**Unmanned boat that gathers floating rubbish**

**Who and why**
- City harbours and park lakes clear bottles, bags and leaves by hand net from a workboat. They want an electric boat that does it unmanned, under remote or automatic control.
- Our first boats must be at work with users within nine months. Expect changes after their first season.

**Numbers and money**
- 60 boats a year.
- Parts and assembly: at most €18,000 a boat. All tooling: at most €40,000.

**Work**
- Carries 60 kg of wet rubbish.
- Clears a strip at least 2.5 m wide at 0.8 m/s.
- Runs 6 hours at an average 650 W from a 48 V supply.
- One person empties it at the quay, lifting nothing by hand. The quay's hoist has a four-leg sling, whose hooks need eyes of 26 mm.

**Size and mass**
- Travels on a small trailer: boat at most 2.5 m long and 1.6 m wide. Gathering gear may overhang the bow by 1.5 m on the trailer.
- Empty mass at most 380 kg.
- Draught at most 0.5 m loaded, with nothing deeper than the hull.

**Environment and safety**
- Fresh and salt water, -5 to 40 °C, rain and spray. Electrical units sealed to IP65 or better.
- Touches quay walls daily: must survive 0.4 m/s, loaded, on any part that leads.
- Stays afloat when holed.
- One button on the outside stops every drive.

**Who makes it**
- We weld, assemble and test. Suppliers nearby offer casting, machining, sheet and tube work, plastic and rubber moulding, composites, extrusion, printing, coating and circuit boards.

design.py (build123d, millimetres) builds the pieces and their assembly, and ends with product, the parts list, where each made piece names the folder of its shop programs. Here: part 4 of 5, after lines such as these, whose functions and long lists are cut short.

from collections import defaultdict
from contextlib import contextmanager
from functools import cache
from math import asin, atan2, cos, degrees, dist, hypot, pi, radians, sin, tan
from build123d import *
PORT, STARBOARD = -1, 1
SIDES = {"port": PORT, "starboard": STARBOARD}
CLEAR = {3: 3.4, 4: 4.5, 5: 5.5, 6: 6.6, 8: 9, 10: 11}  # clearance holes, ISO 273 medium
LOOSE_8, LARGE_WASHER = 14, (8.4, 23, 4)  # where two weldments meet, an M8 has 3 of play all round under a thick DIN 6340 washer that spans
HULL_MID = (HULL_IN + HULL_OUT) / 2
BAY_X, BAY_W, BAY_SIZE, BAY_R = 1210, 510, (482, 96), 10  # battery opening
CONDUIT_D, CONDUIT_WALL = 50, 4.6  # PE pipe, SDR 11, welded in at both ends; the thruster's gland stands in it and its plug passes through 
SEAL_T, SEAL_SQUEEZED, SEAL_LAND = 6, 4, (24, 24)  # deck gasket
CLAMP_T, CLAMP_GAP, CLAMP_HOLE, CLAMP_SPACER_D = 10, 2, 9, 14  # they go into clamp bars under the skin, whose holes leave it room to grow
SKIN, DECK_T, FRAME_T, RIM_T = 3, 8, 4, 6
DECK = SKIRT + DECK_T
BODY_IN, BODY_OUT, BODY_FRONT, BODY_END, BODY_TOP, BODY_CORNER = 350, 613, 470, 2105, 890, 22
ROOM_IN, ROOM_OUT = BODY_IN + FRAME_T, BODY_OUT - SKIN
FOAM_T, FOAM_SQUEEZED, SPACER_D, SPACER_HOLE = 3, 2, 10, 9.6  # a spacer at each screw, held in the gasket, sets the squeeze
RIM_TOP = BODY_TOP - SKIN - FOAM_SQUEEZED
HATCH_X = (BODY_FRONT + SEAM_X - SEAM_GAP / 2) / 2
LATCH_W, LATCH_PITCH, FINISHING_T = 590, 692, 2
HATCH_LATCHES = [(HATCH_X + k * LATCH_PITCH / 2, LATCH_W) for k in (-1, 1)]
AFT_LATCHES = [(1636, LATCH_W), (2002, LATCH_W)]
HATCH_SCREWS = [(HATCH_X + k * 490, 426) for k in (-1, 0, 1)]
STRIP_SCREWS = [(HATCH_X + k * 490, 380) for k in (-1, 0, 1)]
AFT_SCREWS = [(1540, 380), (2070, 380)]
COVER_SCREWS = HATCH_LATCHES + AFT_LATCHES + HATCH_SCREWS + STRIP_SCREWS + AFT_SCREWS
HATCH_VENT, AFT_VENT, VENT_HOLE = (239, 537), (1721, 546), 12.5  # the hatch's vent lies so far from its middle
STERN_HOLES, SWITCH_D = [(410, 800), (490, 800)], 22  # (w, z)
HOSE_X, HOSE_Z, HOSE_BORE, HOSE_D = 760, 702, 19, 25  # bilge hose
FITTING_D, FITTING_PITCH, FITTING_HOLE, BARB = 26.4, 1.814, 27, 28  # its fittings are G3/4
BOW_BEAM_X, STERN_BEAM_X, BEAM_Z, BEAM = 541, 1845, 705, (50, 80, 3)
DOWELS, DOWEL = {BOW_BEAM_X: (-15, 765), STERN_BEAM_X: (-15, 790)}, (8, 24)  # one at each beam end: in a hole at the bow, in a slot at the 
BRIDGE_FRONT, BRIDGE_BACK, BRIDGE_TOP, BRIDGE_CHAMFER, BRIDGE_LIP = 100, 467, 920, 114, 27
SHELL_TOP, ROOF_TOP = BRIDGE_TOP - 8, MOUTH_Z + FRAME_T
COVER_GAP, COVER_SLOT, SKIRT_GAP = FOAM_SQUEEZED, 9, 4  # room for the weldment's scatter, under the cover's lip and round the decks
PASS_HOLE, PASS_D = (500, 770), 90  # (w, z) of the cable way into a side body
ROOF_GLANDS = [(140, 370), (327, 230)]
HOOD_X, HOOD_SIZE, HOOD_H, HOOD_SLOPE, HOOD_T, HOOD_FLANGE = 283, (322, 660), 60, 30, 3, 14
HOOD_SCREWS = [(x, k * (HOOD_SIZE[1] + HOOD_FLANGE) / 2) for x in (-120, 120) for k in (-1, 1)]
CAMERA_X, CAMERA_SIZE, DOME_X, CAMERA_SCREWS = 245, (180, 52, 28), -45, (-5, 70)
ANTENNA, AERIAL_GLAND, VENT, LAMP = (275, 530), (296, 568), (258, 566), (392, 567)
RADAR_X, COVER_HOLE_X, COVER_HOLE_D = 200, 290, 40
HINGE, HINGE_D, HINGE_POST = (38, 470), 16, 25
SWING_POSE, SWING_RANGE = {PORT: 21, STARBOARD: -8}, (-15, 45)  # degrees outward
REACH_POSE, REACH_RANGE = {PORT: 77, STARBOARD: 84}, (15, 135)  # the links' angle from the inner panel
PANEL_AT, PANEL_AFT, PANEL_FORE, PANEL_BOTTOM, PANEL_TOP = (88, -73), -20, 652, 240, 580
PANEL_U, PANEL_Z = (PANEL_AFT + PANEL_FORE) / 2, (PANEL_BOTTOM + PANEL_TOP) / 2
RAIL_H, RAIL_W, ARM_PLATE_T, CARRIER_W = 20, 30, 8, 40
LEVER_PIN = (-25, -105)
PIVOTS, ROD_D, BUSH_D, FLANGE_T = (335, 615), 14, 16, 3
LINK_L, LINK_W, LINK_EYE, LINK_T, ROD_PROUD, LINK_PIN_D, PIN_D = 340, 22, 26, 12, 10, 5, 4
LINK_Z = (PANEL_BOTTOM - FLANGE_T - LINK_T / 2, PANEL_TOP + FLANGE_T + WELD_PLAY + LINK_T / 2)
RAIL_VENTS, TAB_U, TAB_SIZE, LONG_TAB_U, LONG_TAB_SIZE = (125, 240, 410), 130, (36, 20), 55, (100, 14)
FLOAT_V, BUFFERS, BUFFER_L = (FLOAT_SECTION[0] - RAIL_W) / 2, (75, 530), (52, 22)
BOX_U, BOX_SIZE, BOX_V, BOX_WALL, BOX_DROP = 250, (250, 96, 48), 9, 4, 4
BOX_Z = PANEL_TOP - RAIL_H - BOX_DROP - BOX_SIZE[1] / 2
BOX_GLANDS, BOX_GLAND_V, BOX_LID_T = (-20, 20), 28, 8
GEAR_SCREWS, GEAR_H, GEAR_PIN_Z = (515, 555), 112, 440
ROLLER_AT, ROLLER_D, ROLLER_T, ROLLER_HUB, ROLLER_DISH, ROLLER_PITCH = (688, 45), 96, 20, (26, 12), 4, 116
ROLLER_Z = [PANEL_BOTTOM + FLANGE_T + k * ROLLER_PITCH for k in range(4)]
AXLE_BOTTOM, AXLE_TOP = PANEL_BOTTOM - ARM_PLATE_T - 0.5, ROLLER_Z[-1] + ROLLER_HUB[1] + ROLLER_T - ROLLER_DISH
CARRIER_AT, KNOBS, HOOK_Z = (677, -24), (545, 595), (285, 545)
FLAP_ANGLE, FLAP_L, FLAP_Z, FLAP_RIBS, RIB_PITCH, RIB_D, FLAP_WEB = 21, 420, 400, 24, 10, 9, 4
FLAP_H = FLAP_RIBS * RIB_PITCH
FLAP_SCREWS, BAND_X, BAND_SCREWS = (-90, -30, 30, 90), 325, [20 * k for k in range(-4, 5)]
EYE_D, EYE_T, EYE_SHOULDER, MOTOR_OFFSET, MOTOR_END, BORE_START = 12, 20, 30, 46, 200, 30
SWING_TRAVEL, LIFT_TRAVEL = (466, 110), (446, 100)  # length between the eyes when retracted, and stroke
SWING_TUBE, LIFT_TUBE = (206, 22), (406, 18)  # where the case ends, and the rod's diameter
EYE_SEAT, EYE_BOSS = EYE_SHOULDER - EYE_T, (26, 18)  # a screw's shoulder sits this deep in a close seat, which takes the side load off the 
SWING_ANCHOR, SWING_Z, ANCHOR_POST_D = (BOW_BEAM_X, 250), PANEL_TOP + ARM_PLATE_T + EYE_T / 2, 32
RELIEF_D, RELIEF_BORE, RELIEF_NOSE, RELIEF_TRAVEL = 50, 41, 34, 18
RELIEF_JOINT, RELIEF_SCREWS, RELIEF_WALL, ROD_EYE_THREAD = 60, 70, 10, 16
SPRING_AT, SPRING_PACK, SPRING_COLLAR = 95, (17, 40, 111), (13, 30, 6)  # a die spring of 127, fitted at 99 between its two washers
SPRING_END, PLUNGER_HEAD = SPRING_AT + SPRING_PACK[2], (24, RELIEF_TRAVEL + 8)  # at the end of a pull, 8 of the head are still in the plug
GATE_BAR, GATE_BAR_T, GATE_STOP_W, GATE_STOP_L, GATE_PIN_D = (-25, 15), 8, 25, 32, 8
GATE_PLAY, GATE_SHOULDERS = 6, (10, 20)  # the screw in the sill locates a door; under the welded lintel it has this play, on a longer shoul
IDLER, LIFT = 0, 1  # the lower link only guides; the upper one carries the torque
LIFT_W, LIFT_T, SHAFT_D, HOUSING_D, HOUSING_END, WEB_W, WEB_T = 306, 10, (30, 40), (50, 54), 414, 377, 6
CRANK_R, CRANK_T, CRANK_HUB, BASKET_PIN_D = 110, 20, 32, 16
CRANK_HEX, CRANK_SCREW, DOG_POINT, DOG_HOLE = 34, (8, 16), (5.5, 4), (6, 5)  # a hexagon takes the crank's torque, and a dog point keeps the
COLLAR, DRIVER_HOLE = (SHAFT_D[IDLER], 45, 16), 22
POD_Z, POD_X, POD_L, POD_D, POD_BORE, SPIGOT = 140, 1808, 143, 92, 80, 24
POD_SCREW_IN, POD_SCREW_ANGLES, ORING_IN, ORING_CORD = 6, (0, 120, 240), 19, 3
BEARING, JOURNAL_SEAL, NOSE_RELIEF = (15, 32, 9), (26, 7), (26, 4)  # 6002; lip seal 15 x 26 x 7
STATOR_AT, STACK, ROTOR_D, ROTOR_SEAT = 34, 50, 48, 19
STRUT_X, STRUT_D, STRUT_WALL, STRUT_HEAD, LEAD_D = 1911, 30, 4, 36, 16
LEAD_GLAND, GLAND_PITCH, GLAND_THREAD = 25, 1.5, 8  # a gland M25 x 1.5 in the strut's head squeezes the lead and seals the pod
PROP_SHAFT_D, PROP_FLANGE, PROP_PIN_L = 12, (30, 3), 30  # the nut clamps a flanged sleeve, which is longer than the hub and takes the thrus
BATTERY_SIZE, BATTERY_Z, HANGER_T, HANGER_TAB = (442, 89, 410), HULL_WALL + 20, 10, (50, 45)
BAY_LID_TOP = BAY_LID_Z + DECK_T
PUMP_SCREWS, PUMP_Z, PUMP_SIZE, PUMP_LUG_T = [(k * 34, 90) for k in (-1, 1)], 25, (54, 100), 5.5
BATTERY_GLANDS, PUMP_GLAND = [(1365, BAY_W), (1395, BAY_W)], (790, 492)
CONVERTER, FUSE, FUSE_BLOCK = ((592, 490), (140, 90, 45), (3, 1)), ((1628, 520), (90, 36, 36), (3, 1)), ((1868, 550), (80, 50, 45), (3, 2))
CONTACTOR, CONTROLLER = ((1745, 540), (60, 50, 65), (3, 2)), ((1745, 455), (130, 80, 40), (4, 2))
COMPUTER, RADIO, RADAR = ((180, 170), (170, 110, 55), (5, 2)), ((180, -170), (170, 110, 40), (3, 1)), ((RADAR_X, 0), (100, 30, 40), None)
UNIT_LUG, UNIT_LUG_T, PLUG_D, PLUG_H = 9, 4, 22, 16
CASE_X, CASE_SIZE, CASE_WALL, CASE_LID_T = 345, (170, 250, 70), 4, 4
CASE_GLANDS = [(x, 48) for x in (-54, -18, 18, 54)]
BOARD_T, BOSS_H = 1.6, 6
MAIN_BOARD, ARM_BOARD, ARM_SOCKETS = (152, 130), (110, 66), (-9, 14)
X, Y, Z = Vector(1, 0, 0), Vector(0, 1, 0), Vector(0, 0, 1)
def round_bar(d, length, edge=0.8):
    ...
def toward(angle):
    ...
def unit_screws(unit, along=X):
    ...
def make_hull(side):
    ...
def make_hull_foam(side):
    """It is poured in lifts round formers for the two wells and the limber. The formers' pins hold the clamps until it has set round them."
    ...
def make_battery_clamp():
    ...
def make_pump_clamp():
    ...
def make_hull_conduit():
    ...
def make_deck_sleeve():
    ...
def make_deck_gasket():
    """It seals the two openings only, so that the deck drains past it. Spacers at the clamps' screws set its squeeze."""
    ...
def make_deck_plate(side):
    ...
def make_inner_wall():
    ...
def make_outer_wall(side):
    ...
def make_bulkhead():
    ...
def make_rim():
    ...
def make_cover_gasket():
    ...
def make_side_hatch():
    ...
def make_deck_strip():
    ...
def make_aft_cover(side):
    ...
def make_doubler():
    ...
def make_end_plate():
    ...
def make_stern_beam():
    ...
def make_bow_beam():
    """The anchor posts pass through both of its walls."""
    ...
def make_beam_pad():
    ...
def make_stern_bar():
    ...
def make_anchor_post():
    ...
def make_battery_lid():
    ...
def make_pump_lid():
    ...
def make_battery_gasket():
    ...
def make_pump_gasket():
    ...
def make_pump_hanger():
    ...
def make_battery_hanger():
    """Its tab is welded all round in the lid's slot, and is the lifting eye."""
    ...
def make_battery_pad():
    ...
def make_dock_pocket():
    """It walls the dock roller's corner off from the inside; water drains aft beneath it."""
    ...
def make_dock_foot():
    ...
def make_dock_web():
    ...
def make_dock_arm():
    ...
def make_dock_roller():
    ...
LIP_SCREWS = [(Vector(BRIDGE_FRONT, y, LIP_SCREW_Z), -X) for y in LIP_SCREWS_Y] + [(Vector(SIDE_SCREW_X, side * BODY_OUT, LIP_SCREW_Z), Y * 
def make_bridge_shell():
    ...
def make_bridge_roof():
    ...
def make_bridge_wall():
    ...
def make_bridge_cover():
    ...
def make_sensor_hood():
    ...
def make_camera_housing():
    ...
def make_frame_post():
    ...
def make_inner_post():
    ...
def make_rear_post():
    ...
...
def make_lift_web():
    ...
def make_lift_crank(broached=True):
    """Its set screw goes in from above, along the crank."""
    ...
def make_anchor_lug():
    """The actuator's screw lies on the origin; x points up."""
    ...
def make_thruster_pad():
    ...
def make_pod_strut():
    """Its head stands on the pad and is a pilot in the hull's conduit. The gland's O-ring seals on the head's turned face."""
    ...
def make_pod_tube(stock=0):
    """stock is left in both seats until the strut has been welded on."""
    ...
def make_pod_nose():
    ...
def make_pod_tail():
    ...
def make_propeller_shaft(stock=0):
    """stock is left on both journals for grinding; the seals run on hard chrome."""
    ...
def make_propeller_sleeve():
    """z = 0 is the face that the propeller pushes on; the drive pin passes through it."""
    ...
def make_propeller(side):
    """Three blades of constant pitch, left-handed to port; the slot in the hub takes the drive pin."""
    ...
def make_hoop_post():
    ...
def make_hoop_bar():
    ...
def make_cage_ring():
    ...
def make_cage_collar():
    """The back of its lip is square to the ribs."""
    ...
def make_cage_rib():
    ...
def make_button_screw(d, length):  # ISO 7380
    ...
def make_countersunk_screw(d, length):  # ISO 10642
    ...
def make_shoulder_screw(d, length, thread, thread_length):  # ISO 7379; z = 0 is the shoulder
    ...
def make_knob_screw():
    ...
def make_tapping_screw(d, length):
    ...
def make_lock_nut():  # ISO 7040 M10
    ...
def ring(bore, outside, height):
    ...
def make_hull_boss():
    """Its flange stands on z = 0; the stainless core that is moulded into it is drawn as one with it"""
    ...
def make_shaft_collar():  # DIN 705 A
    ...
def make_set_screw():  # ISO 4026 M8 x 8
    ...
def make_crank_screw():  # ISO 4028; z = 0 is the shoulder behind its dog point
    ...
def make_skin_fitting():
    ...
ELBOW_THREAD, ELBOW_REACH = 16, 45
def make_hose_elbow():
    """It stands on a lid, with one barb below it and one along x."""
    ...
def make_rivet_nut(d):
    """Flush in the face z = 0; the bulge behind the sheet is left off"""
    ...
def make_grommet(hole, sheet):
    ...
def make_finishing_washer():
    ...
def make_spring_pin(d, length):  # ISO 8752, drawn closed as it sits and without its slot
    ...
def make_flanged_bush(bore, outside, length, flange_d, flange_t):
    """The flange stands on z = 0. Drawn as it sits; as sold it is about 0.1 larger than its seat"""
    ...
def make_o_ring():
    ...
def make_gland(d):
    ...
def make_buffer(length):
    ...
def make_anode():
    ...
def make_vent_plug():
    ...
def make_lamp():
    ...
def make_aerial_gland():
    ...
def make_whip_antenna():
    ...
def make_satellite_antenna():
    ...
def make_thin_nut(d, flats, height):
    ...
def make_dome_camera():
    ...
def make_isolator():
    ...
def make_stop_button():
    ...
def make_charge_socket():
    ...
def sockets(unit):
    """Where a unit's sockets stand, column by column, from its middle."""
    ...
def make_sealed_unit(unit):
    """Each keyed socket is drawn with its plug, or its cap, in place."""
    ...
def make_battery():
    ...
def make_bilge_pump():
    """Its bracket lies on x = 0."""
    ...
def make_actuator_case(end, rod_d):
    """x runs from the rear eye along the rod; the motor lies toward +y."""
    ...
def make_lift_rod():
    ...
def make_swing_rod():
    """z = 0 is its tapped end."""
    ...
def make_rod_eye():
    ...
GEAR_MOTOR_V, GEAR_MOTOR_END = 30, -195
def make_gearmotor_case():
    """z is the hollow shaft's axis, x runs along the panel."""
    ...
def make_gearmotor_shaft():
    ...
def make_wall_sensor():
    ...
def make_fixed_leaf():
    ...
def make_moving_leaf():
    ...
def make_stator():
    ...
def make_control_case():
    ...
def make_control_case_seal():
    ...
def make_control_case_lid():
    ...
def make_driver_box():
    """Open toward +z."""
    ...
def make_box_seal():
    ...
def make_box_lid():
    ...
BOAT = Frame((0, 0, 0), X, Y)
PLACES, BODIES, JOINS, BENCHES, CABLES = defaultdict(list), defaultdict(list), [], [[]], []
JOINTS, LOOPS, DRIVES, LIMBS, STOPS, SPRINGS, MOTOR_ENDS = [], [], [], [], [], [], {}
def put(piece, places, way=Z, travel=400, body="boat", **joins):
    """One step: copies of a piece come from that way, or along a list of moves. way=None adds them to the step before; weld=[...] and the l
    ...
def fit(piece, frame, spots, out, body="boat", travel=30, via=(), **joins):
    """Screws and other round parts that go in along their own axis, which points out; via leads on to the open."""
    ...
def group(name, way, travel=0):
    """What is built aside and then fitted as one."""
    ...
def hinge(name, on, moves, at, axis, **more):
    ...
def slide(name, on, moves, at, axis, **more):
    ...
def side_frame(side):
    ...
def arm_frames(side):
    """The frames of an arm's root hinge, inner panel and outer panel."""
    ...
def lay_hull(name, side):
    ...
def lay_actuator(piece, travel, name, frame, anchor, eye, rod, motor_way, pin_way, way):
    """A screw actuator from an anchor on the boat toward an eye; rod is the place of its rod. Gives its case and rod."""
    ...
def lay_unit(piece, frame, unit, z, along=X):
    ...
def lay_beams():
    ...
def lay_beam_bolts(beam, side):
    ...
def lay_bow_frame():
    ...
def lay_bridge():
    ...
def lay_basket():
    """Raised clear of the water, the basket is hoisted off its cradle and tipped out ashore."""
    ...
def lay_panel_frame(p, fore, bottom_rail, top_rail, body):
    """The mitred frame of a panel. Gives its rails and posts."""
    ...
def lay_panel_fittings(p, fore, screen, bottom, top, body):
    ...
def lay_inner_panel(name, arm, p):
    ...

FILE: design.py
def lay_outer_panel(name, side, o):
    body, rollers, p = f"{name} outer panel", f"{name} rollers", o.moved((PIVOTS[1], 0), back=-1)
    bottom, top, posts = lay_panel_frame(p, PANEL_FORE, "Bottom rail", "Outer top rail", body)
    put("Rail tab", o.lay((TAB_U, 0, PANEL_TOP - RAIL_H), X, Z), o.way(Y), 100, body, weld=top)
    put("Hook", [o.lay((0, 0, z)) for z in HOOK_Z], o.way(Y), 100, body, weld=posts[1])
    plates = [put("Carrier plate", o.lay((0, 0, z + way.Z * ARM_PLATE_T / 2)), way, 100, body, weld=rail) for z, way, rail in ((PANEL_BOTTOM, -Z, bottom), (PANEL_TOP, Z, top))]
    tip = o.moved(CARRIER_AT, FLAP_ANGLE)
    carrier = put("Carrier post", tip.lay((0, 0, PANEL_BOTTOM), Z, Y), tip.way(X), 100, body, weld=plates)
    for plate, z in zip(plates, (PANEL_BOTTOM, PANEL_TOP + ARM_PLATE_T)):
        put("Axle bush", o.stand((*ROLLER_AT, z)), Z, 30, body, press=plate)
    lay_panel_fittings(p, PANEL_FORE, "Mesh", bottom, top, body)
    put("Wall sensor", o.lay((0, 0, PANEL_TOP - RAIL_H - 17)), o.way(Y), 100, body)
    fit("Knob screw", o, [(u, 0, PANEL_TOP + ARM_PLATE_T) for u in KNOBS], Z, body, 50)
    wheels = put("Roller", [o.stand((*ROLLER_AT, z)) for z in ROLLER_Z], o.way(Y), 150, rollers)
    axle = put("Roller axle", o.stand((*ROLLER_AT, AXLE_BOTTOM)), Z, 450, rollers)
    for wheel, z in zip(wheels, ROLLER_Z):
        fit("Spring pin 4x24", o, [(*ROLLER_AT, z + ROLLER_HUB[1] / 2)], Y, rollers, 70, press=[wheel, axle])
    lay_end_caps(o, ROLLER_AT, (AXLE_BOTTOM, AXLE_TOP), rollers)
    hinge(rollers, body, rollers, o.point(*ROLLER_AT, PANEL_Z), Z)
    if side == PORT:
        middle, reach = -RAIL_H / 2 - RIB_D / 2, (RIB_D + SKIN) / 2
        fit("Rivet nut M5", tip, [(0, -RAIL_H / 2, FLAP_Z + z) for z in FLAP_SCREWS], -Y, body, crimp=carrier)
        flap = put("Flap", tip.lay((0, middle, FLAP_Z), X, Z), tip.way(-Y), 50, body)
        put("Flap clamp", tip.lay((0, middle - reach, FLAP_Z), X, Z), tip.way(-Y), 50, body)
        fit("Nylon-patch screw M5x25", tip, [(0, middle - reach - SKIN / 2, FLAP_Z + z) for z in FLAP_SCREWS], -Y, body)
        band = [put(piece, tip.lay((BAND_X, middle + way.Y * reach, FLAP_Z), X, Z), tip.way(way), 50, body) for piece, way in (("Tapped band strip", -Y), ("Band strip", Y))]
        band += fit("Nylon-patch screw M3x16", tip, [(BAND_X, middle + reach + SKIN / 2, FLAP_Z + z) for z in BAND_SCREWS], Y, body)
        # The flap bends all along its web and not about one line
        LIMBS.append({"name": "flap", "of": flap, "box": [[100, -FLAP_H, -RIB_D], [FLAP_L + 1, FLAP_H, RIB_D]], "at": tip.point(100, middle, FLAP_Z), "axis": Z, "range": [-60, 60], "with": band})


def lay_end_caps(frame, at, ends, body):
    for z, out in zip(ends, (-Z, Z)):
        fit("Finishing washer", frame, [(*at, z)], out, body)
        fit("Nylon-patch screw M5x12", frame, [(*at, z + FINISHING_T * out.Z)], out, body)


def lay_swing_drive(name, f, eye):
    """The actuator's rod ends in the plunger of a spring link, whose one spring is squeezed both ways."""
    anchor, drive, link = Vector(*SWING_ANCHOR, SWING_Z), f"{name} swing actuator", f"{name} spring link"
    back, rod = (anchor - eye).normalized(), f"{drive} rod"
    at, ahead = lambda s, way=back: f.stand(eye + back * s, way, Z), f.way(-back)
    with group(drive, [f.way(Y * -200), X * -700]):
        actuator = lay_actuator("Swing actuator", SWING_TRAVEL, drive, f, anchor, eye, at(SPRING_END + SPRING_COLLAR[2]), -Y, Z, Z)
        tube = put("Spring tube", at(0), ahead, 60, link)
        collar = put("Plunger collar", at(SPRING_END), ahead, 160, rod)
        spring = put("Relief spring", at(SPRING_AT), ahead, 160, link)
        plunger = put("Plunger", at(SPRING_END, -back), ahead, 180, rod)
        plug = put("Spring plug", at(0), ahead, 50, link)
        for angle in POD_SCREW_ANGLES:
            out = Z * cos(radians(angle)) + back.cross(Z) * sin(radians(angle))
            put("Nylon-patch screw M5x12", f.stand(eye + back * RELIEF_SCREWS + out * RELIEF_D / 2, out, back), f.way(out), 20, link)
        put("Rod eye", f.lay(eye, -back, back.cross(Z)), ahead, 30, link)
    ends = [f.point(*(eye + back * s)) for s in (SPRING_AT, SPRING_END)]
    slide(f"{name} relief", rod, link, ends[0], ahead, range=[-RELIEF_TRAVEL, RELIEF_TRAVEL])
    SPRINGS.append({"copy": spring, "from": [link, ends[0]], "to": [rod, ends[1]], "window": True})
    STOPS.extend([{"joint": f"{name} relief", "at": -RELIEF_TRAVEL, "between": [plug, plunger]}, {"joint": f"{name} relief", "at": RELIEF_TRAVEL, "between": [tube, collar]}])
    LOOPS.append({"between": [link, f"{name} inner panel"], "at": f.point(*eye), "axis": Z})
    DRIVES.append({"joint": f"{name} swing", "by": actuator, "rated": 155, "peak": 185, "speed": 5, "brake": True})  # 2 kN on a lever of 78 or more; the self-locking screw is its brake


def lay_arm(name, side):
    f, (arm, inner, outer), axis, angle = side_frame(side), arm_frames(side), -Z * side, REACH_POSE[side]
    root, tip, way, across = f"{name} inner panel", f"{name} outer panel", toward(angle), toward(angle + 90)
    with group(f"{name} arm", arm.way(X), 500):
        drive = lay_inner_panel(name, arm, inner)
        with group(tip, inner.way(Y), 200):
            lay_outer_panel(name, side, outer)
        for body, u in zip((f"{name} aft link", f"{name} fore link"), PIVOTS):
            bars = [put("Link bar", inner.lay((u, 0, z), way, across), out, 50, body) for z, out in zip(LINK_Z, (-Z, Z))]
            for piece, spot in (("Drive rod" if u == PIVOTS[1] else "Link rod", X * u), ("Link rod", X * u + way * LINK_L)):
                rod = put(piece, inner.stand(spot + Z * ROD_BOTTOM, Z, way), Z, 420, body)
                for bar, z in zip(bars, LINK_Z):
                    fit("Spring pin 5x24", inner, [spot + Z * z], across, body, press=[bar, rod])
                if piece == "Drive rod":
                    fit("Spring pin 5x24", inner, [spot + Z * GEAR_PIN_Z], across, body, via=[Y * 150], press=[drive, rod])
    fit("Hinge pin", f, [(*HINGE, HINGE_ENDS[0])], Z, travel=400)
    lay_end_caps(f, HINGE, HINGE_ENDS, "boat")
    reach = [end - angle for end in REACH_RANGE]
    hinge(f"{name} swing", "boat", root, arm.point(0, 0, PANEL_Z), axis, range=[end - SWING_POSE[side] for end in SWING_RANGE], after={f"{name} relief": 0})
    hinge(f"{name} reach", root, f"{name} fore link", inner.point(PIVOTS[1], 0, PANEL_Z), axis, range=reach)
    hinge(f"{name} aft link", root, f"{name} aft link", inner.point(PIVOTS[0], 0, PANEL_Z), axis, range=reach)
    hinge(f"{name} outer pivot", f"{name} fore link", tip, outer.point(PIVOTS[1] - PIVOTS[0], 0, PANEL_Z), -axis, range=reach)
    LOOPS.append({"between": [f"{name} aft link", tip], "at": outer.point(0, 0, PANEL_Z), "axis": Z})
    pin = arm.point(*LEVER_PIN, SWING_Z)
    lay_swing_drive(name, f, Vector(pin.X, abs(pin.Y), SWING_Z))
    fit("Eye screw", f, [(*SWING_ANCHOR, SWING_Z + EYE_T / 2 + EYE_SEAT)], -Z, travel=55, via=[Y * -100, X * -600])
    fit("Eye screw", arm, [(*LEVER_PIN, PANEL_TOP)], Z, root, 55)


def lay_covers():
    for name, side in SIDES.items():
        f = side_frame(side)
        put("Cover gasket", f.lay((0, 0, RIM_TOP + FOAM_T / 2)), Z, 50)
        fit("Gasket spacer", f, [(*spot, RIM_TOP) for spot in COVER_SCREWS], Z)
        middle = f.stand((HATCH_X, 0, BODY_TOP), Z, X * side)
        put("Deck strip", middle, Z, 50)
        for piece, place, vent in (("Side hatch", middle, (HATCH_X - side * HATCH_VENT[0], HATCH_VENT[1])), (f"{name.title()} aft cover", Pos(0, 0, BODY_TOP), AFT_VENT)):
            with group(f"{name} cover at {vent[0]:.0f}", Z, 50):
                put(piece, place)
                fit("Cover vent", f, [(*vent, BODY_TOP)], Z)
                fit("Thin nut M12", f, [(*vent, BODY_TOP - SKIN)], -Z)
        fit("Nylon-patch screw M5x10", f, [(*spot, BODY_TOP) for spot in HATCH_SCREWS + STRIP_SCREWS + AFT_SCREWS], Z)
        fit("Finishing washer", f, [(*spot, BODY_TOP) for spot in HATCH_LATCHES + AFT_LATCHES], Z)
        fit("Nylon-patch screw M5x12", f, [(*spot, BODY_TOP + FINISHING_T) for spot in HATCH_LATCHES + AFT_LATCHES], Z)
    with group("bridge cover", Z, 100):
        cover = put("Bridge cover", Pos(0, 0, BRIDGE_TOP))
        fit("Rivet nut M4", BOAT, [(HOOD_X + x, y, BRIDGE_TOP) for x, y in HOOD_SCREWS], Z, crimp=cover)
        fit("Rivet nut M5", BOAT, [(*spot, BRIDGE_TOP) for spot in unit_screws(RADAR, Y)], Z, crimp=cover)
        fit("Cover grommet", BOAT, [(COVER_HOLE_X, 0, BRIDGE_TOP - SKIN)], Z, snap=cover)
        fit("Satellite antenna", BOAT, [(ANTENNA[0], -ANTENNA[1], BRIDGE_TOP)], Z)
        fit("Antenna nut", BOAT, [(ANTENNA[0], -ANTENNA[1], BRIDGE_TOP - SKIN)], -Z)
        fit("Aerial gland", side_frame(PORT), [(*AERIAL_GLAND, BRIDGE_TOP)], Z)
        fit("Whip antenna", side_frame(STARBOARD), [(*AERIAL_GLAND, BRIDGE_TOP)], Z)
        for piece, (x, w) in (("Vent plug", VENT), ("Position lamp", LAMP)):
            fit(piece, BOAT, [(x, side * w, BRIDGE_TOP) for side in SIDES.values()], Z)
        fit("Thin nut M12", BOAT, [(x, side * w, BRIDGE_TOP - SKIN) for x, w in (AERIAL_GLAND, VENT, LAMP) for side in SIDES.values()], -Z)
        lay_unit("Radar", BOAT, RADAR, BRIDGE_TOP, Y)
        with group("hood", Z, 100):
            top = BRIDGE_TOP + HOOD_H
            put("Sensor hood", Pos(HOOD_X, 0, BRIDGE_TOP))
            housing = put("Camera housing", Pos(CAMERA_X, 0, top), Z, 50)
            fit("Camera screw", BOAT, [(CAMERA_X + x, 0, top - HOOD_T) for x in CAMERA_SCREWS], -Z)
            fit("Dome camera", BOAT, [(CAMERA_X + DOME_X, 0, top + 6)], Z, glue=housing)
        fit("Nylon-patch screw M4x12", BOAT, [(HOOD_X + x, y, BRIDGE_TOP + HOOD_T) for x, y in HOOD_SCREWS], Z)
    for spot, out in LIP_SCREWS:
        fit("Nylon-patch screw M4x16", BOAT, [spot + out * (COVER_GAP + SKIN)], out)


def lay_out():
    lay_hull("port", PORT)
    lay_beams()
    lay_hull("starboard", STARBOARD)
    for x in (BOW_BEAM_X, STERN_BEAM_X):
        lay_beam_bolts(x, STARBOARD)
    lay_bow_frame()
    lay_bridge()
    lay_basket()
    for name, side in SIDES.items():
        lay_arm(name, side)
    lay_covers()
    lay_cables()


# ---------------------------------------------------------------- cables
# The 48 V mains are single cores; every other cable has all its cores in one sheath

TRUNK_W = 586  # the long runs lie along the outer wall, clear of the battery's way out
PUMP_TOP, POWER = PUMP_Z + PUMP_SIZE[1], "orange rubber"


def on(frame, *corners, body="boat"):
    return [(body, frame.point(*corner)) for corner in corners]


def cable(d, corners, finish="black rubber"):
    """A cable through corners (body, point), which are rounded to four diameters where there is room."""
    ways = [(b - a).normalized() for (_, a), (_, b) in zip(corners, corners[1:])]
    cuts = [0, *(4 * d * tan(radians(a.get_angle(b)) / 2) for a, b in zip(ways, ways[1:])), 0]
    room = [min(1, ((b - a).length - 1) / max(1, cuts[k] + cuts[k + 1])) for k, ((_, a), (_, b)) in enumerate(zip(corners, corners[1:]))]
    through = [[*corners[0], ways[0]]]
    for k, (body, corner) in enumerate(corners[1:-1], 1):
        cut = cuts[k] * min(room[k - 1], room[k])
        through += [[body, corner - ways[k - 1] * cut, ways[k - 1]], [body, corner + ways[k] * cut, ways[k]]]
    CABLES.append({"d": d, "finish": finish, "through": through + [[*corners[-1], ways[-1]]]})


def plug(unit, column, row, z, floor=DECK, along=X):
    """From a plug on a unit's top straight up to the height z."""
    middle, size, count = unit
    a, b = sockets(unit)[column * count[1] + row]
    x, y, _ = Vector(middle) + along * a + (X + Y - along) * b
    return [(x, y, floor + size[2] + PLUG_H), (x, y, z)]


def case_port(side, k):
    """From just inside the control case, behind its gland k, to the main board's socket."""
    x, z = CASE_X + CASE_GLANDS[k][0], ROOF_TOP + CASE_GLANDS[k][1]
    edge, mouth = MAIN_BOARD[1] / 2, ROOF_TOP + CASE_WALL + BOSS_H + BOARD_T + 5.5
    return on(side_frame(side), (x, CASE_SIZE[1] / 2 - 14, z), (x, edge + 14, mouth), (x, edge, mouth)), x, z


def lay_power_cables(side):
    f, (plus, minus), pole = side_frame(side), BATTERY_GLANDS, BATTERY_Z + BATTERY_SIZE[2] + 18
    (switch_w, switch_z), back = STERN_HOLES[0], BODY_END - 45
    link = lambda d, a, b, z, finish=POWER: cable(d, on(f, *plug(*a, z), *plug(*b, z)[::-1]), finish)
    cable(10, on(f, (*plus, pole), (*plus, 755), *plug(FUSE, 0, 0, 755)[::-1]), POWER)
    cable(10, on(f, (*minus, pole), (*minus, 740), (1520, 480, 770), *plug(CONTROLLER, 0, 1, 770)[::-1]))
    cable(10, on(f, *plug(FUSE, 2, 0, switch_z + 6), (1900, FUSE[0][1], switch_z + 6), (2010, switch_w, switch_z + 6), (back, switch_w, switch_z + 6)), POWER)
    cable(10, on(f, (back, switch_w, switch_z - 6), (2010, switch_w, switch_z - 6), (1900, 520, 785), *plug(CONTACTOR, 2, 0, 785)[::-1]), POWER)
    link(10, (CONTACTOR, 0, 0), (CONTROLLER, 1, 0), 785)
    cable(LEAD_D, on(f, *plug(CONTROLLER, 3, 1, 785), (STRUT_X, HULL_MID, 785), (STRUT_X, HULL_MID, POD_Z + 34)), POWER)
    link(7, (FUSE, 1, 0), (FUSE_BLOCK, 0, 0), 822)
    link(7, (CONTACTOR, 1 + side, 1), (FUSE_BLOCK, 0, 1), 775)
    link(7, (CONTROLLER, 2, 1), (FUSE_BLOCK, 1, 0), 752, "black rubber")
    cable(8, on(f, *plug(FUSE_BLOCK, 1, 1, 835), (1650, TRUNK_W, 835), (760, TRUNK_W, 835), *plug(CONVERTER, 2, 0, 835)[::-1]), POWER)
    cable(6, on(f, *plug(FUSE_BLOCK, 2, 1, 760), (1820, TRUNK_W, 760), (880, TRUNK_W, 760), (*PUMP_GLAND, 760), (*PUMP_GLAND, PUMP_TOP)))


def lay_side_cables(name, side):
    f, gap = side_frame(side), ROOM_IN + 10
    # The bilge hose, which carries water; its clips are left off
    cable(HOSE_D, on(f, (HOSE_X, BAY_W, PUMP_TOP + BARB), (HOSE_X, BAY_W, BAY_LID_TOP - ELBOW_THREAD - BARB)), "clear")
    cable(HOSE_D, on(f, (HOSE_X, BAY_W - ELBOW_REACH, HOSE_Z), (HOSE_X, BODY_IN + 14 + BARB, HOSE_Z)), "clear")
    pass_w, case = PASS_HOLE[0], f"{name} lift actuator case"
    inside, x, z = case_port(side, 3)
    cable(6, [(case, end) for end in MOTOR_ENDS[case][::-1]] + on(f, (1250, gap, 790), (900, gap, 790), (690, 400, 790), (520, pass_w - 20, z), (x, pass_w - 20, z)) + inside)
    inside, x, z = case_port(side, 1)
    case = f"{name} swing actuator case"
    cable(6, [(case, end) for end in MOTOR_ENDS[case][::-1]] + on(f, (255, 240, 655), (x, ROOF_GLANDS[1][1], 665), (x, ROOF_GLANDS[1][1], z)) + inside)


def lay_arm_cables(name, side):
    f, (arm, inner, outer), root = side_frame(side), arm_frames(side), f"{name} inner panel"
    v, (low, high), board = BOX_V + BOX_GLAND_V, (BOX_Z + z for z in BOX_GLANDS), BOX_V + BOX_WALL + BOSS_H + BOARD_T + 4
    port = lambda end, z, socket: [(BOX_U + end * u, w, h) for u, w, h in ((ARM_BOARD[0] / 2, board, socket), (ARM_BOARD[0] / 2 + 15, board, socket), (BOX_SIZE[0] / 2 - 14, v, z))]
    inside, x, z = case_port(side, 0)
    gland = ROOF_GLANDS[0]
    cable(6, inside[::-1] + on(f, (x, gland[1], z), (*gland, z), (*gland, 650), (75, 415, 640)) + on(arm, (15, -12, 620), (85, -25, 600), body=root)
          + on(inner, (60, v, high), *port(-1, high, BOX_Z)[::-1], body=root))
    cable(5, on(inner, *port(1, low, BOX_Z + side * ARM_SOCKETS[0]), (PIVOTS[1] + GEAR_MOTOR_END, v, low), body=root))
    link, over, rail = inner.moved((PIVOTS[1], 0), REACH_POSE[side]), PANEL_TOP + 34, RAIL_W / 2 + 4
    cable(4, on(inner, *port(1, high, BOX_Z + side * ARM_SOCKETS[1]), (410, v, high), (435, rail + 6, PANEL_TOP + 4), (470, 10, PANEL_TOP + 4), (PIVOTS[1] - 60, 10, PANEL_TOP + 4), (PIVOTS[1] - 40, 8, over), body=root)
          + on(link, (20, 0, over), (60, 0, over - 15), (LINK_L - 60, 0, over - 15), (LINK_L - 20, 0, over), body=f"{name} fore link")
          + on(outer, (PIVOTS[1] - PIVOTS[0] + 40, 8, over), (PIVOTS[1] - PIVOTS[0] + 60, rail + 4, PANEL_TOP - 10), (KNOBS[0] - 80, rail, PANEL_TOP - 10),
               (KNOBS[0] - 55, rail, PANEL_TOP - 37), (KNOBS[0] - 35, rail, PANEL_TOP - 37), body=f"{name} outer panel"))

def lay_cables():
    port, starboard, (pass_w, pass_z) = side_frame(PORT), side_frame(STARBOARD), PASS_HOLE
    for name, side in SIDES.items():
        lay_power_cables(side)
        lay_side_cables(name, side)
        lay_arm_cables(name, side)
    across = lambda *half: on(port, *half) + on(starboard, *half[::-1])
    beam = lambda dx, dz: (STERN_BEAM_X + dx, 420, BEAM_Z + dz)
    stop_w, stop_z = STERN_HOLES[1]
    charge, crossing = [(1960, 537, 790), *plug(FUSE_BLOCK, 2, 0, 790)[::-1]], [(1960, 440, 760), beam(8, 0)]
    cable(10, on(port, (BODY_END - 35, stop_w + 5, stop_z), (2000, stop_w + 5, stop_z), *charge), POWER)
    cable(10, on(port, (BODY_END - 35, stop_w - 5, stop_z), (2020, stop_w - 5, stop_z), *crossing) + on(starboard, *crossing[::-1], *charge), POWER)
    cable(6, across(*plug(CONTROLLER, 3, 0, 750), (STERN_BEAM_X - 8, 452, 750), beam(-8, 7)))
    cable(5, across(*plug(CONTACTOR, 1, 0, 768), (STERN_BEAM_X - 8, 525, 768), (STERN_BEAM_X - 8, 500, BEAM_Z - 7), beam(-8, -7)))
    cable(5, on(starboard, (BODY_END - 45, stop_w, stop_z - 5), (2000, stop_w, stop_z - 5), (1940, 555, 795), *plug(CONTACTOR, 1, 1, 795)[::-1]))
    computer, radio = (lambda column, row, z, unit=unit: plug(unit, column, row, z, ROOF_TOP, Y) for unit in (COMPUTER, RADIO))
    through = lambda dw, dz, z: [(505, pass_w + dw, pass_z + dz), (420, pass_w + dw, pass_z + dz), (300, 400 + dw, z)]
    inside, x, z = case_port(PORT, 2)
    cable(10, on(port, *plug(CONVERTER, 0, 0, z), (x, CONVERTER[0][1] + 20, z)) + inside)
    inside, x, z = case_port(STARBOARD, 2)
    cable(6, inside[::-1] + on(BOAT, (x, 204, z), (x, 204, 825), *computer(3, 1, 825)[::-1]))
    cable(8, on(starboard, *plug(CONVERTER, 0, 0, pass_z), *through(0, 0, 830)[1:], *computer(4, 1, 830)[::-1]))
    cable(6, on(starboard, *plug(CONTROLLER, 0, 0, 815), (1600, TRUNK_W, 815), (760, TRUNK_W, 815), (640, 540, 815), *through(20, 20, 840), *computer(4, 0, 840)[::-1]))
    cable(5, on(starboard, (BODY_END - 45, stop_w, stop_z + 5), (2000, stop_w, stop_z + 5), (1950, 550, 805), (1650, TRUNK_W, 805), (760, TRUNK_W, 805), (640, 510, 805), *through(0, 25, 850), *computer(3, 0, 850)[::-1]))
    cable(6, on(BOAT, *computer(0, 0, 825), *radio(2, 0, 825)[::-1]))
    under, hood = BRIDGE_TOP - 45, BRIDGE_TOP + 25
    cable(5, on(BOAT, *computer(1, 1, under), (COVER_HOLE_X, 8, under), (COVER_HOLE_X, 8, hood), (RADAR_X + 45, 0, hood), (RADAR_X + RADAR[1][1] / 2, 0, hood)))
    cable(4, on(BOAT, *computer(0, 1, under), (COVER_HOLE_X, -8, under), (COVER_HOLE_X, -8, BRIDGE_TOP + HOOD_H - 10), (CAMERA_X + DOME_X, 0, BRIDGE_TOP + HOOD_H - 10),
                (CAMERA_X + DOME_X, 0, BRIDGE_TOP + HOOD_H + 6)))
    for column, side in enumerate(SIDES.values(), 1):
        cable(4, on(BOAT, *computer(column, 0, under), (LAMP[0], side * LAMP[1], under), (LAMP[0], side * LAMP[1], BRIDGE_TOP - 14)))
    cable(4, on(BOAT, *radio(1, 0, under - 12), (*AERIAL_GLAND, under - 12), (*AERIAL_GLAND, BRIDGE_TOP - 12)), "white rubber")
    cable(4, on(BOAT, *radio(0, 0, under)) + on(port, (*AERIAL_GLAND, under), (*AERIAL_GLAND, BRIDGE_TOP + 45), (ANTENNA[0] + 18, ANTENNA[1] + 16, BRIDGE_TOP + 52),
                                                 (ANTENNA[0] + 18, ANTENNA[1] + 16, BRIDGE_TOP + 68)), "white rubber")


SHEET, SECTION, STAINLESS = "aluminium 5052-H32", "aluminium 6061-T6", "stainless steel 316"
FOAM = "foam"  # closed-cell: EPDM sponge in gaskets and pads, polyethylene in floats
POLYURETHANE = "rubber"  # polyurethane of 55 Shore D, stiff enough to lead the arm through the water
PAINT, BLACK_PLASTIC = "#1f2124 paint", "#242628 plastic"
POUR_FOAM = "two-part polyurethane pouring resin, rises to 250 L of rigid closed-cell buoyancy foam of 40 kg/m3"
THRUSTER = "frameless brushless motor 48 V 1000 W 2400 rpm 4 N m, potted stator with Hall sensors and thermistor"
SWING_ACTUATOR = "linear actuator 24 V 60 W 2000 N 10 mm/s, holds 4000 N, stroke 110, IP67, self-locking, with potentiometer and end switches"
LIFT_ACTUATOR = "linear actuator 24 V 60 W 4500 N 3.5 mm/s, stroke 100, IP67, self-locking, with potentiometer and end switches"
REACH_MOTOR = "worm gear motor size 030, 24 V 45 W 30 N m 3.3 rpm, IP67, self-locking, hollow shaft 14, with 50 N m slip clutch, and absolute encoder and end switches on the output"
LINKS_AT_REST = {f"{name} relief": 0 for name in SIDES}  # in open water the spring links don't give
PITCH = {3: 0.5, 4: 0.7, 5: 0.8, 6: 1, 8: 1.25, 10: 1.5, 12: 1.75}


def placed(piece, shape):
    return [place * shape for place in PLACES[piece]]


def made(material, finish, *names):
    return {name: {"folder": name.lower().replace(" ", "_"), "material": material, "finish": finish} for name in names}


def fastener(name, finish="blackened steel"):
    return {"bought": name, "material": STAINLESS, "finish": finish}


def spring_pin(size):
    return {"bought": f"ISO 8752 spring pin {size}", "material": "stainless steel 420", "finish": "blackened steel"}


def bush(size):
    return {"bought": f"flanged polymer bush {size}", "material": "acetal (POM)", "finish": BLACK_PLASTIC}


def rubber(name):
    return {"bought": name, "material": "rubber EPDM", "finish": "black rubber"}


def unit(name, grams, finish=BLACK_PLASTIC, **more):
    return {"bought": name, "grams": grams, "finish": finish, **more}


def male(d, length, pitch=None):
    return {"male": True, "d": d, "pitch": pitch or PITCH[d], "from": [0, 0, 0], "to": [0, 0, -length]}


def female(d, at, way, depth, pitch=None):
    return {"male": False, "d": d, "pitch": pitch or PITCH[d], "from": at, "to": Vector(at) + way * depth}


if __name__ == "__main__":
    lay_out()
    assembly = Compound(children=[
        *placed("Port hull", make_hull(PORT)),  # Port hull
        *placed("Starboard hull", make_hull(STARBOARD)),  # Starboard hull
        *placed("Hull conduit", make_hull_conduit()),  # Hull conduit
        *placed("Port hull foam", make_hull_foam(PORT)),  # Port hull foam
        *placed("Starboard hull foam", make_hull_foam(STARBOARD)),  # Starboard hull foam
        *placed("Battery clamp", make_battery_clamp()),  # Battery clamp
        *placed("Pump clamp", make_pump_clamp()),  # Pump clamp
        *placed("Deck sleeve", make_deck_sleeve()),  # Deck sleeve
        *placed("Port outer wall", make_outer_wall(PORT)),  # Port outer wall
        *placed("Starboard outer wall", make_outer_wall(STARBOARD)),  # Starboard outer wall
        *placed("Port aft cover", make_aft_cover(PORT)),  # Port aft cover
        *placed("Starboard aft cover", make_aft_cover(STARBOARD)),  # Starboard aft cover
        *placed("Port propeller", make_propeller(PORT)),  # Port propeller
        *placed("Starboard propeller", make_propeller(STARBOARD)),  # Starboard propeller
        *placed("Port deck plate", make_deck_plate(PORT)),  # Port deck plate
        *placed("Starboard deck plate", make_deck_plate(STARBOARD)),  # Starboard deck plate
        *placed("Inner wall", make_inner_wall()),  # Inner wall
        *placed("Bulkhead", make_bulkhead()),  # Bulkhead
        *placed("Rim", make_rim()),  # Rim
        *placed("Side hatch", make_side_hatch()),  # Side hatch
        *placed("Deck strip", make_deck_strip()),  # Deck strip
        *placed("Doubler", make_doubler()),  # Doubler
        *placed("End plate", make_end_plate()),  # End plate
        *placed("Battery lid", make_battery_lid()),  # Battery lid
        *placed("Battery hanger", make_battery_hanger()),  # Battery hanger
        *placed("Pump lid", make_pump_lid()),  # Pump lid
        *placed("Pump hanger", make_pump_hanger()),  # Pump hanger
        *placed("Beam pad", make_beam_pad()),  # Beam pad
        *placed("Rear foot", make_rear_foot()),  # Rear foot
        *placed("Dock foot", make_dock_foot()),  # Dock foot
        *placed("Dock web", make_dock_web()),  # Dock web
        *placed("Dock pocket", make_dock_pocket()),  # Dock pocket
        *placed("Dock arm", make_dock_arm()),  # Dock arm
        *placed("Bridge shell", make_bridge_shell()),  # Bridge shell
        *placed("Bridge roof", make_bridge_roof()),  # Bridge roof
        *placed("Bridge wall", make_bridge_wall()),  # Bridge wall
        *placed("Bridge cover", make_bridge_cover()),  # Bridge cover
        *placed("Guide plate", make_guide_plate()),  # Guide plate
        *placed("Frame foot", make_frame_foot()),  # Frame foot
        *placed("Hinge lug", make_hinge_lug()),  # Hinge lug
        *placed("Mesh", make_mesh()),  # Mesh
        *placed("Inner mesh", make_inner_mesh()),  # Inner mesh
        *placed("Rail tab", make_rail_tab()),  # Rail tab
        *placed("Long rail tab", make_rail_tab(LONG_TAB_SIZE)),  # Long rail tab
        *placed("Box lug", make_box_lug()),  # Box lug
        *placed("Arm lever", make_arm_lever()),  # Arm lever
        *placed("Arm gusset", make_arm_gusset()),  # Arm gusset
        *placed("Hook", make_hook()),  # Hook
        *placed("Carrier plate", make_carrier_plate()),  # Carrier plate
        *placed("Flap clamp", make_flap_clamp()),  # Flap clamp
        *placed("Band strip", make_band_strip()),  # Band strip
        *placed("Tapped band strip", make_tapped_band_strip()),  # Tapped band strip
        *placed("Basket side", make_basket_side()),  # Basket side
        *placed("Basket floor", make_basket_floor()),  # Basket floor
        *placed("Basket foot", make_basket_foot()),  # Basket foot
        *placed("Lifting lug", make_lifting_lug()),  # Lifting lug
        *placed("Basket lid", make_basket_lid()),  # Basket lid
        *placed("Cradle cheek", make_cradle_cheek()),  # Cradle cheek
        *placed("Cradle bar", make_cradle_bar()),  # Cradle bar
        *placed("Gate bar", make_gate_bar()),  # Gate bar
        *placed("Gate door", make_gate_door()),  # Gate door
        *placed("Lift web", make_lift_web()),  # Lift web
        *placed("Anchor lug", make_anchor_lug()),  # Anchor lug
        *placed("Thruster pad", make_thruster_pad()),  # Thruster pad
        *placed("Deck panel", make_deck_panel()),  # Deck panel
        *placed("Bow beam", make_bow_beam()),  # Bow beam
        *placed("Stern beam", make_stern_beam()),  # Stern beam
        *placed("Rear post", make_rear_post()),  # Rear post
        *placed("Eye boss", make_eye_boss()),  # Eye boss
        *placed("Link bar", make_link_bar()),  # Link bar
        *placed("Stern bar", make_stern_bar()),  # Stern bar
        *placed("Anchor post", make_anchor_post()),  # Anchor post
        *placed("Spring tube", make_spring_tube()),  # Spring tube
        *placed("Spring plug", make_spring_plug()),  # Spring plug
        *placed("Plunger", make_plunger()),  # Plunger
        *placed("Frame post", make_frame_post()),  # Frame post
        *placed("Inner post", make_inner_post()),  # Inner post
        *placed("Sill", make_sill()),  # Sill
        *placed("Sill wing", make_sill_wing()),  # Sill wing
        *placed("Frame stay", make_frame_stay()),  # Frame stay
        *placed("Frame brace", make_frame_brace()),  # Frame brace
        *placed("Runner", make_runner()),  # Runner
        *placed("Rear sill", make_rear_sill()),  # Rear sill
        *placed("Bottom rail", make_bottom_rail()),  # Bottom rail
        *placed("Inner bottom rail", make_inner_bottom_rail()),  # Inner bottom rail
        *placed("Inner top rail", make_inner_top_rail()),  # Inner top rail
        *placed("Outer top rail", make_outer_top_rail()),  # Outer top rail
        *placed("Panel post", make_panel_post()),  # Panel post
        *placed("Hinge post", make_hinge_post()),  # Hinge post
        *placed("Rung", make_rung()),  # Rung
        *placed("Carrier post", make_carrier_post()),  # Carrier post
        *placed("Basket rail", make_basket_rail()),  # Basket rail
        *placed("Basket tie", make_basket_tie()),  # Basket tie
        *placed("Idler housing", make_housing(IDLER)),  # Idler housing
        *placed("Lift housing", make_housing(LIFT)),  # Lift housing
        *placed("Pod strut", make_pod_strut()),  # Pod strut
        *placed("Pod tube", make_pod_tube()),  # Pod tube
        *placed("Pod nose", make_pod_nose()),  # Pod nose
        *placed("Pod tail", make_pod_tail()),  # Pod tail
        *placed("Hoop post", make_hoop_post()),  # Hoop post
        *placed("Hoop bar", make_hoop_bar()),  # Hoop bar
        *placed("Idler link", make_link(IDLER)),  # Idler link
        *placed("Lift link", make_link(LIFT)),  # Lift link
        *placed("Idler shaft", make_idler_shaft()),  # Idler shaft
        *placed("Lift shaft", make_lift_shaft()),  # Lift shaft
        *placed("Cage ring", make_cage_ring()),  # Cage ring
        *placed("Cage rib", make_cage_rib()),  # Cage rib
        *placed("Cage collar", make_cage_collar()),  # Cage collar
        *placed("Link rod", make_link_rod()),  # Link rod
        *placed("Drive rod", make_drive_rod()),  # Drive rod
        *placed("Roller axle", make_roller_axle()),  # Roller axle
        *placed("Hinge pin", make_hinge_pin()),  # Hinge pin
        *placed("Lift crank", make_lift_crank()),  # Lift crank
        *placed("Shaft collar", make_shaft_collar()),  # Shaft collar
        *placed("Propeller shaft", make_propeller_shaft()),  # Propeller shaft
        *placed("Propeller sleeve", make_propeller_sleeve()),  # Propeller sleeve
        *placed("Flap", make_flap()),  # Flap
        *placed("Deck gasket", make_deck_gasket()),  # Deck gasket
        *placed("Battery gasket", make_battery_gasket()),  # Battery gasket
        *placed("Pump gasket", make_pump_gasket()),  # Pump gasket
        *placed("Cover gasket", make_cover_gasket()),  # Cover gasket
        *placed("Battery pad", make_battery_pad()),  # Battery pad
        *placed("Roller", make_roller()),  # Roller
        *placed("Dock roller", make_dock_roller()),  # Dock roller
        *placed("Long float", make_float(0)),  # Long float
        *placed("Short float", make_float(1)),  # Short float
        *placed("Port inner float cover", make_float_cover("inner", PORT)),  # Port inner float cover
        *placed("Port outer float cover", make_float_cover("outer", PORT)),  # Port outer float cover
        *placed("Starboard inner float cover", make_float_cover("inner", STARBOARD)),  # Starboard inner float cover
        *placed("Starboard outer float cover", make_float_cover("outer", STARBOARD)),  # Starboard outer float cover
        *placed("Float pillar", make_float_pillar()),  # Float pillar
        *placed("Sensor hood", make_sensor_hood()),  # Sensor hood
        *placed("Camera housing", make_camera_housing()),  # Camera housing
        *placed("Main board", make_main_board()),  # Main board
        *placed("Arm board", make_arm_board()),  # Arm board
        *placed("Nylon-patch screw M3x8", make_button_screw(3, 8)),  # Nylon-patch screw M3x8
        *placed("Nylon-patch screw M3x16", make_button_screw(3, 16)),  # Nylon-patch screw M3x16
        *placed("Nylon-patch screw M4x12", make_button_screw(4, 12)),  # Nylon-patch screw M4x12
        *placed("Nylon-patch screw M4x16", make_button_screw(4, 16)),  # Nylon-patch screw M4x16
        *placed("Nylon-patch screw M5x10", make_button_screw(5, 10)),  # Nylon-patch screw M5x10
        *placed("Nylon-patch screw M5x12", make_button_screw(5, 12)),  # Nylon-patch screw M5x12
        *placed("Nylon-patch screw M5x16", make_button_screw(5, 16)),  # Nylon-patch screw M5x16
        *placed("Nylon-patch screw M5x25", make_button_screw(5, 25)),  # Nylon-patch screw M5x25
        *placed("Nylon-patch screw M6x12", make_button_screw(6, 12)),  # Nylon-patch screw M6x12
        *placed("Nylon-patch screw M8x16", make_button_screw(8, 16)),  # Nylon-patch screw M8x16
        *placed("Nylon-patch screw M8x20", make_button_screw(8, 20)),  # Nylon-patch screw M8x20
        *placed("Nylon-patch screw M8x25", make_button_screw(8, 25)),  # Nylon-patch screw M8x25
        *placed("Nylon-patch screw M8x30", make_button_screw(8, 30)),  # Nylon-patch screw M8x30
        *placed("Nylon-patch screw M10x25", make_button_screw(10, 25)),  # Nylon-patch screw M10x25
        *placed("Nylon-patch countersunk screw M4x8", make_countersunk_screw(4, 8)),  # Nylon-patch countersunk screw M4x8
        *placed("Nylon-patch countersunk screw M4x12", make_countersunk_screw(4, 12)),  # Nylon-patch countersunk screw M4x12
        *placed("Nylon-patch countersunk screw M5x30", make_countersunk_screw(5, 30)),  # Nylon-patch countersunk screw M5x30
        *placed("Mesh screw", make_tapping_screw(3.5, 9.5)),  # Mesh screw
        *placed("Camera screw", make_tapping_screw(4.2, 13)),  # Camera screw
        *placed("Eye screw", make_shoulder_screw(12, 30, 10, 16)),  # Eye screw
        *placed("Dock axle screw", make_shoulder_screw(12, 80, 10, 16)),  # Dock axle screw
        *placed("Basket pin screw", make_shoulder_screw(BASKET_PIN_D, 16, 12, 18)),  # Basket pin screw
        *placed("Crank screw", make_crank_screw()),  # Crank screw
        *placed("Gate screw", make_shoulder_screw(GATE_PIN_D, GATE_SHOULDERS[0], 6, 11)),  # Gate screw
        *placed("Long gate screw", make_shoulder_screw(GATE_PIN_D, GATE_SHOULDERS[1], 6, 11)),  # Long gate screw
        *placed("Collar screw", make_set_screw()),  # Collar screw
        *placed("Knob screw", make_knob_screw()),  # Knob screw
        *placed("Thin nut M12", make_thin_nut(12, 18, 6)),  # Thin nut M12
        *placed("Lock nut M10", make_lock_nut()),  # Lock nut M10
        *placed("Fitting nut", make_thin_nut(FITTING_D, 32, 6)),  # Fitting nut
        *placed("Beam dowel", round_bar(*DOWEL)),  # Beam dowel
        *placed("Buffer", make_buffer(BUFFER_L[0])),  # Buffer
        *placed("Short buffer", make_buffer(BUFFER_L[1])),  # Short buffer
        *placed("Anode", make_anode()),  # Anode
        *placed("Finishing washer", make_finishing_washer()),  # Finishing washer
        *placed("Hull boss", make_hull_boss()),  # Hull boss
        *placed("Rivet nut M4", make_rivet_nut(4)),  # Rivet nut M4
        *placed("Rivet nut M5", make_rivet_nut(5)),  # Rivet nut M5
        *placed("Panel nut M22", make_thin_nut(SWITCH_D, 27, 6)),  # Panel nut M22
        *placed("Washer M8", ring(8.4, 16, 1.6)),  # Washer M8
        *placed("Large washer M8", ring(*LARGE_WASHER)),  # Large washer M8
        *placed("Plunger collar", ring(*SPRING_COLLAR)),  # Plunger collar
        *placed("Relief spring", ring(*SPRING_PACK)),  # Relief spring
        *placed("Rod eye", make_rod_eye()),  # Rod eye
        *placed("Washer M10", ring(10.5, 20, 2)),  # Washer M10
        *placed("Gasket spacer", ring(5.3, SPACER_D, FOAM_SQUEEZED)),  # Gasket spacer
        *placed("Deck spacer", ring(5.3, CLAMP_SPACER_D, SEAL_SQUEEZED)),  # Deck spacer
        *placed("Lip spacer", ring(CLEAR[4], 2 * COVER_SLOT, COVER_GAP)),  # Lip spacer
        *placed("Wall grommet", make_grommet(PASS_D, FRAME_T)),  # Wall grommet
        *placed("Cover grommet", make_grommet(COVER_HOLE_D, SKIN)),  # Cover grommet
        *placed("Deck grommet", make_grommet(CONDUIT_D, DECK_T)),  # Deck grommet
        *placed("Lead gland", make_gland(LEAD_GLAND)),  # Lead gland
        *placed("Spring pin 4x24", make_spring_pin(4, 24)),  # Spring pin 4x24
        *placed("Spring pin 4x30", make_spring_pin(4, PROP_PIN_L)),  # Spring pin 4x30
        *placed("Spring pin 5x24", make_spring_pin(5, 24)),  # Spring pin 5x24
        *placed("Spring pin 5x32", make_spring_pin(5, GATE_STOP_L)),  # Spring pin 5x32
        *placed("Rod bush", make_flanged_bush(ROD_D, BUSH_D, RAIL_H, 22, FLANGE_T)),  # Rod bush
        *placed("Axle bush", make_flanged_bush(ROD_D, BUSH_D, ARM_PLATE_T, 22, FLANGE_T)),  # Axle bush
        *placed("Hinge bush", make_flanged_bush(HINGE_D, HINGE_D + 2, ARM_PLATE_T, 24, 2)),  # Hinge bush
        *placed("Basket bush", make_flanged_bush(BASKET_PIN_D, BASKET_PIN_D + 2, LIFT_T, 24, 2)),  # Basket bush
        *placed("Gate bush", make_flanged_bush(GATE_PIN_D, GATE_PIN_D + 2, 7, 15, 2)),  # Gate bush
        *placed("Idler shaft bush", make_flanged_bush(SHAFT_D[IDLER], SHAFT_D[IDLER] + 4, 24, 42, 2)),  # Idler shaft bush
        *placed("Lift shaft bush", make_flanged_bush(SHAFT_D[LIFT], SHAFT_D[LIFT] + 4, 30, 52, 2)),  # Lift shaft bush
        *placed("Gland M12", make_gland(12)),  # Gland M12
        *placed("Gland M16", make_gland(16)),  # Gland M16
        *placed("Skin fitting", make_skin_fitting()),  # Skin fitting
        *placed("Hose elbow", make_hose_elbow()),  # Hose elbow
        *placed("Pod O-ring", make_o_ring()),  # Pod O-ring
        *placed("Shaft seal", ring(BEARING[0], *JOURNAL_SEAL)),  # Shaft seal
        *placed("Thruster bearing", ring(*BEARING)),  # Thruster bearing
        *placed("Thruster stator", make_stator()),  # Thruster stator
        *placed("Thruster rotor", ring(ROTOR_SEAT + 0.05, ROTOR_D, STACK)),  # Thruster rotor
        *placed("Swing actuator case", make_actuator_case(*SWING_TUBE)),  # Swing actuator case
        *placed("Swing actuator rod", make_swing_rod()),  # Swing actuator rod
        *placed("Lift actuator case", make_actuator_case(*LIFT_TUBE)),  # Lift actuator case
        *placed("Lift actuator rod", make_lift_rod()),  # Lift actuator rod
        *placed("Reach gearmotor case", make_gearmotor_case()),  # Reach gearmotor case
        *placed("Reach gearmotor shaft", make_gearmotor_shaft()),  # Reach gearmotor shaft
        *placed("Wall sensor", make_wall_sensor()),  # Wall sensor
        *placed("Battery", make_battery()),  # Battery
        *placed("Bilge pump", make_bilge_pump()),  # Bilge pump
        *placed("Converter 24 V", make_sealed_unit(CONVERTER)),  # Converter 24 V
        *placed("Converter 12 V", make_sealed_unit(CONVERTER)),  # Converter 12 V
        *placed("Main fuse", make_sealed_unit(FUSE)),  # Main fuse
        *placed("Fuse block", make_sealed_unit(FUSE_BLOCK)),  # Fuse block
        *placed("Contactor", make_sealed_unit(CONTACTOR)),  # Contactor
        *placed("Thruster controller", make_sealed_unit(CONTROLLER)),  # Thruster controller
        *placed("Navigation computer", make_sealed_unit(COMPUTER)),  # Navigation computer
        *placed("Radio unit", make_sealed_unit(RADIO)),  # Radio unit
        *placed("Radar", make_sealed_unit(RADAR)),  # Radar
        *placed("Dome camera", make_dome_camera()),  # Dome camera
        *placed("Satellite antenna", make_satellite_antenna()),  # Satellite antenna
        *placed("Antenna nut", make_thin_nut(15.9, 24, 9)),  # Antenna nut
        *placed("Aerial gland", make_aerial_gland()),  # Aerial gland
        *placed("Whip antenna", make_whip_antenna()),  # Whip antenna
        *placed("Vent plug", make_vent_plug()),  # Vent plug
        *placed("Box vent", make_vent_plug()),  # Box vent
        *placed("Cover vent", make_vent_plug()),  # Cover vent
        *placed("Position lamp", make_lamp()),  # Position lamp
        *placed("Isolator", make_isolator()),  # Isolator
        *placed("Stop button", make_stop_button()),  # Stop button
        *placed("Charge socket", make_charge_socket()),  # Charge socket
        *placed("Control case", make_control_case()),  # Control case
        *placed("Control case seal", make_control_case_seal()),  # Control case seal
        *placed("Control case lid", make_control_case_lid()),  # Control case lid
        *placed("Driver box", make_driver_box()),  # Driver box
        *placed("Box seal", make_box_seal()),  # Box seal
        *placed("Box lid", make_box_lid()),  # Box lid
        *placed("Lid hinge, fixed leaf", make_fixed_leaf()),  # Lid hinge, fixed leaf
        *placed("Lid hinge, moving leaf", make_moving_leaf()),  # Lid hinge, moving leaf
    ])

    product = {
        "name": "Water surface trash collection robot (unmanned catamaran boat)",
        "yearly": 60,
        "pieces": {
            **made("HDPE", BLACK_PLASTIC, "Port hull", "Starboard hull", "Hull conduit"),
            **made(SHEET, PAINT, "Port outer wall", "Starboard outer wall", "Port aft cover", "Starboard aft cover", "Port deck plate", "Starboard deck plate",
                   "Inner wall", "Bulkhead", "Rim", "Side hatch", "Deck strip", "Doubler", "End plate", "Battery lid", "Battery hanger", "Beam pad", "Rear foot", "Dock foot", "Dock web", "Dock pocket",
                   "Dock arm", "Bridge shell", "Bridge roof", "Bridge wall", "Bridge cover", "Guide plate", "Frame foot", "Hinge lug", "Mesh", "Arm lever", "Arm gusset",
                   "Hook", "Carrier plate", "Flap clamp", "Band strip", "Tapped band strip", "Basket side", "Basket floor", "Basket foot", "Basket lid", "Lift web",
                   "Anchor lug", "Thruster pad", "Port inner float cover", "Port outer float cover", "Starboard inner float cover", "Starboard outer float cover",
                   "Pump lid", "Pump hanger", "Inner mesh", "Rail tab", "Cradle cheek", "Cradle bar", "Gate bar", "Gate door", "Lifting lug", "Box lug", "Long rail tab"),
            **made(SHEET, "aluminium", "Battery clamp", "Pump clamp"),
            **made("PA12", BLACK_PLASTIC, "Port propeller", "Starboard propeller", "Camera housing"),
            **made(SHEET, "#e4ee10 paint", "Deck panel"),
            **made(SECTION, PAINT, "Bow beam", "Stern beam", "Rear post", "Eye boss", "Link bar", "Stern bar", "Anchor post", "Frame post", "Inner post", "Sill",
                   "Sill wing", "Frame stay", "Frame brace", "Runner", "Rear sill", "Bottom rail", "Inner top rail", "Outer top rail", "Panel post", "Hinge post", "Rung",
                   "Carrier post", "Basket rail", "Basket tie", "Lift housing", "Pod strut", "Pod tube", "Pod nose", "Pod tail", "Hoop post", "Hoop bar",
                   "Inner bottom rail", "Spring tube", "Spring plug", "Idler housing"),
            **made(STAINLESS, PAINT, "Lift link", "Lift shaft", "Idler link", "Idler shaft", "Cage ring", "Cage rib", "Cage collar"),
            **made(STAINLESS, "blackened steel", "Link rod", "Drive rod", "Roller axle"),
            **made(STAINLESS, "stainless steel", "Hinge pin", "Lift crank", "Deck sleeve", "Propeller shaft", "Propeller sleeve", "Plunger"),
            **made(POLYURETHANE, "black rubber", "Flap"),
            **made(FOAM, "black rubber", "Deck gasket", "Pump gasket", "Battery gasket", "Cover gasket", "Battery pad", "Long float", "Short float"),
            **made("acetal (POM)", BLACK_PLASTIC, "Roller"),
            **made("acetal (POM)", "dark grey plastic", "Dock roller"),
            **made(SECTION, "aluminium", "Float pillar"),
            **made("ASA", BLACK_PLASTIC, "Sensor hood"),
            **made("FR4", "green plastic", "Main board", "Arm board"),
            "Nylon-patch screw M3x8": fastener("ISO7380 M3x8"),
            "Nylon-patch screw M3x16": fastener("ISO7380 M3x16"),
            "Nylon-patch screw M4x12": fastener("ISO7380 M4x12"),
            "Nylon-patch screw M4x16": fastener("ISO7380 M4x16"),
            "Nylon-patch screw M5x10": fastener("ISO7380 M5x10"),
            "Nylon-patch screw M5x12": fastener("ISO7380 M5x12"),
            "Nylon-patch screw M5x16": fastener("ISO7380 M5x16"),
            "Nylon-patch screw M5x25": fastener("ISO7380 M5x25"),
            "Nylon-patch screw M6x12": fastener("ISO7380 M6x12"),
            "Nylon-patch screw M8x16": fastener("ISO7380 M8x16"),
            "Nylon-patch screw M8x20": fastener("ISO7380 M8x20"),
            "Nylon-patch screw M8x25": fastener("ISO7380 M8x25"),
            "Nylon-patch screw M8x30": fastener("ISO7380 M8x30"),
            "Nylon-patch screw M10x25": fastener("ISO7380 M10x25"),
            "Nylon-patch countersunk screw M4x8": fastener("ISO10642 M4x8"),
            "Nylon-patch countersunk screw M4x12": fastener("ISO10642 M4x12"),
            "Nylon-patch countersunk screw M5x30": fastener("ISO10642 M5x30"),
            "Mesh screw": fastener("TAPPING 3.5x9.5", "stainless steel"),
            "Camera screw": fastener("TAPPING 4.2x13"),
            "Eye screw": {**fastener("ISO 7379 shoulder screw 12 x 30 M10, nylon patch"), "threads": [male(10, 16)]},
            "Dock axle screw": {**fastener("ISO 7379 shoulder screw 12 x 80 M10, nylon patch"), "threads": [male(10, 16)]},
            "Basket pin screw": {**fastener("ISO 7379 shoulder screw 16 x 16 M12, nylon patch"), "threads": [male(12, 18)]},
            "Crank screw": {**fastener("ISO 4028 dog point set screw M8 x 16, nylon patch"), "threads": [male(CRANK_SCREW[0], DOG_POINT[1] - CRANK_SCREW[1])]},
            "Gate screw": {**fastener("ISO 7379 shoulder screw 8 x 10 M6, nylon patch"), "threads": [male(6, 11)]},
            "Long gate screw": {**fastener("ISO 7379 shoulder screw 8 x 20 M6, nylon patch"), "threads": [male(6, 11)]},
            "Collar screw": fastener("ISO4026 M8x8"),
            "Shaft collar": {**fastener("DIN 705 A shaft collar 30 x 45 x 16", "stainless steel"), "threads": [female(8, (COLLAR[1] / 2, 0, COLLAR[2] / 2), -X, (COLLAR[1] - COLLAR[0]) / 2)]},
            "Rod eye": {**fastener("actuator rod eye M12, bore 12, 20 wide, nylon patch"), "threads": [{**male(12, ROD_EYE_THREAD), "from": [-RELIEF_NOSE, 0, 0], "to": [-RELIEF_NOSE - ROD_EYE_THREAD, 0, 0]}]},
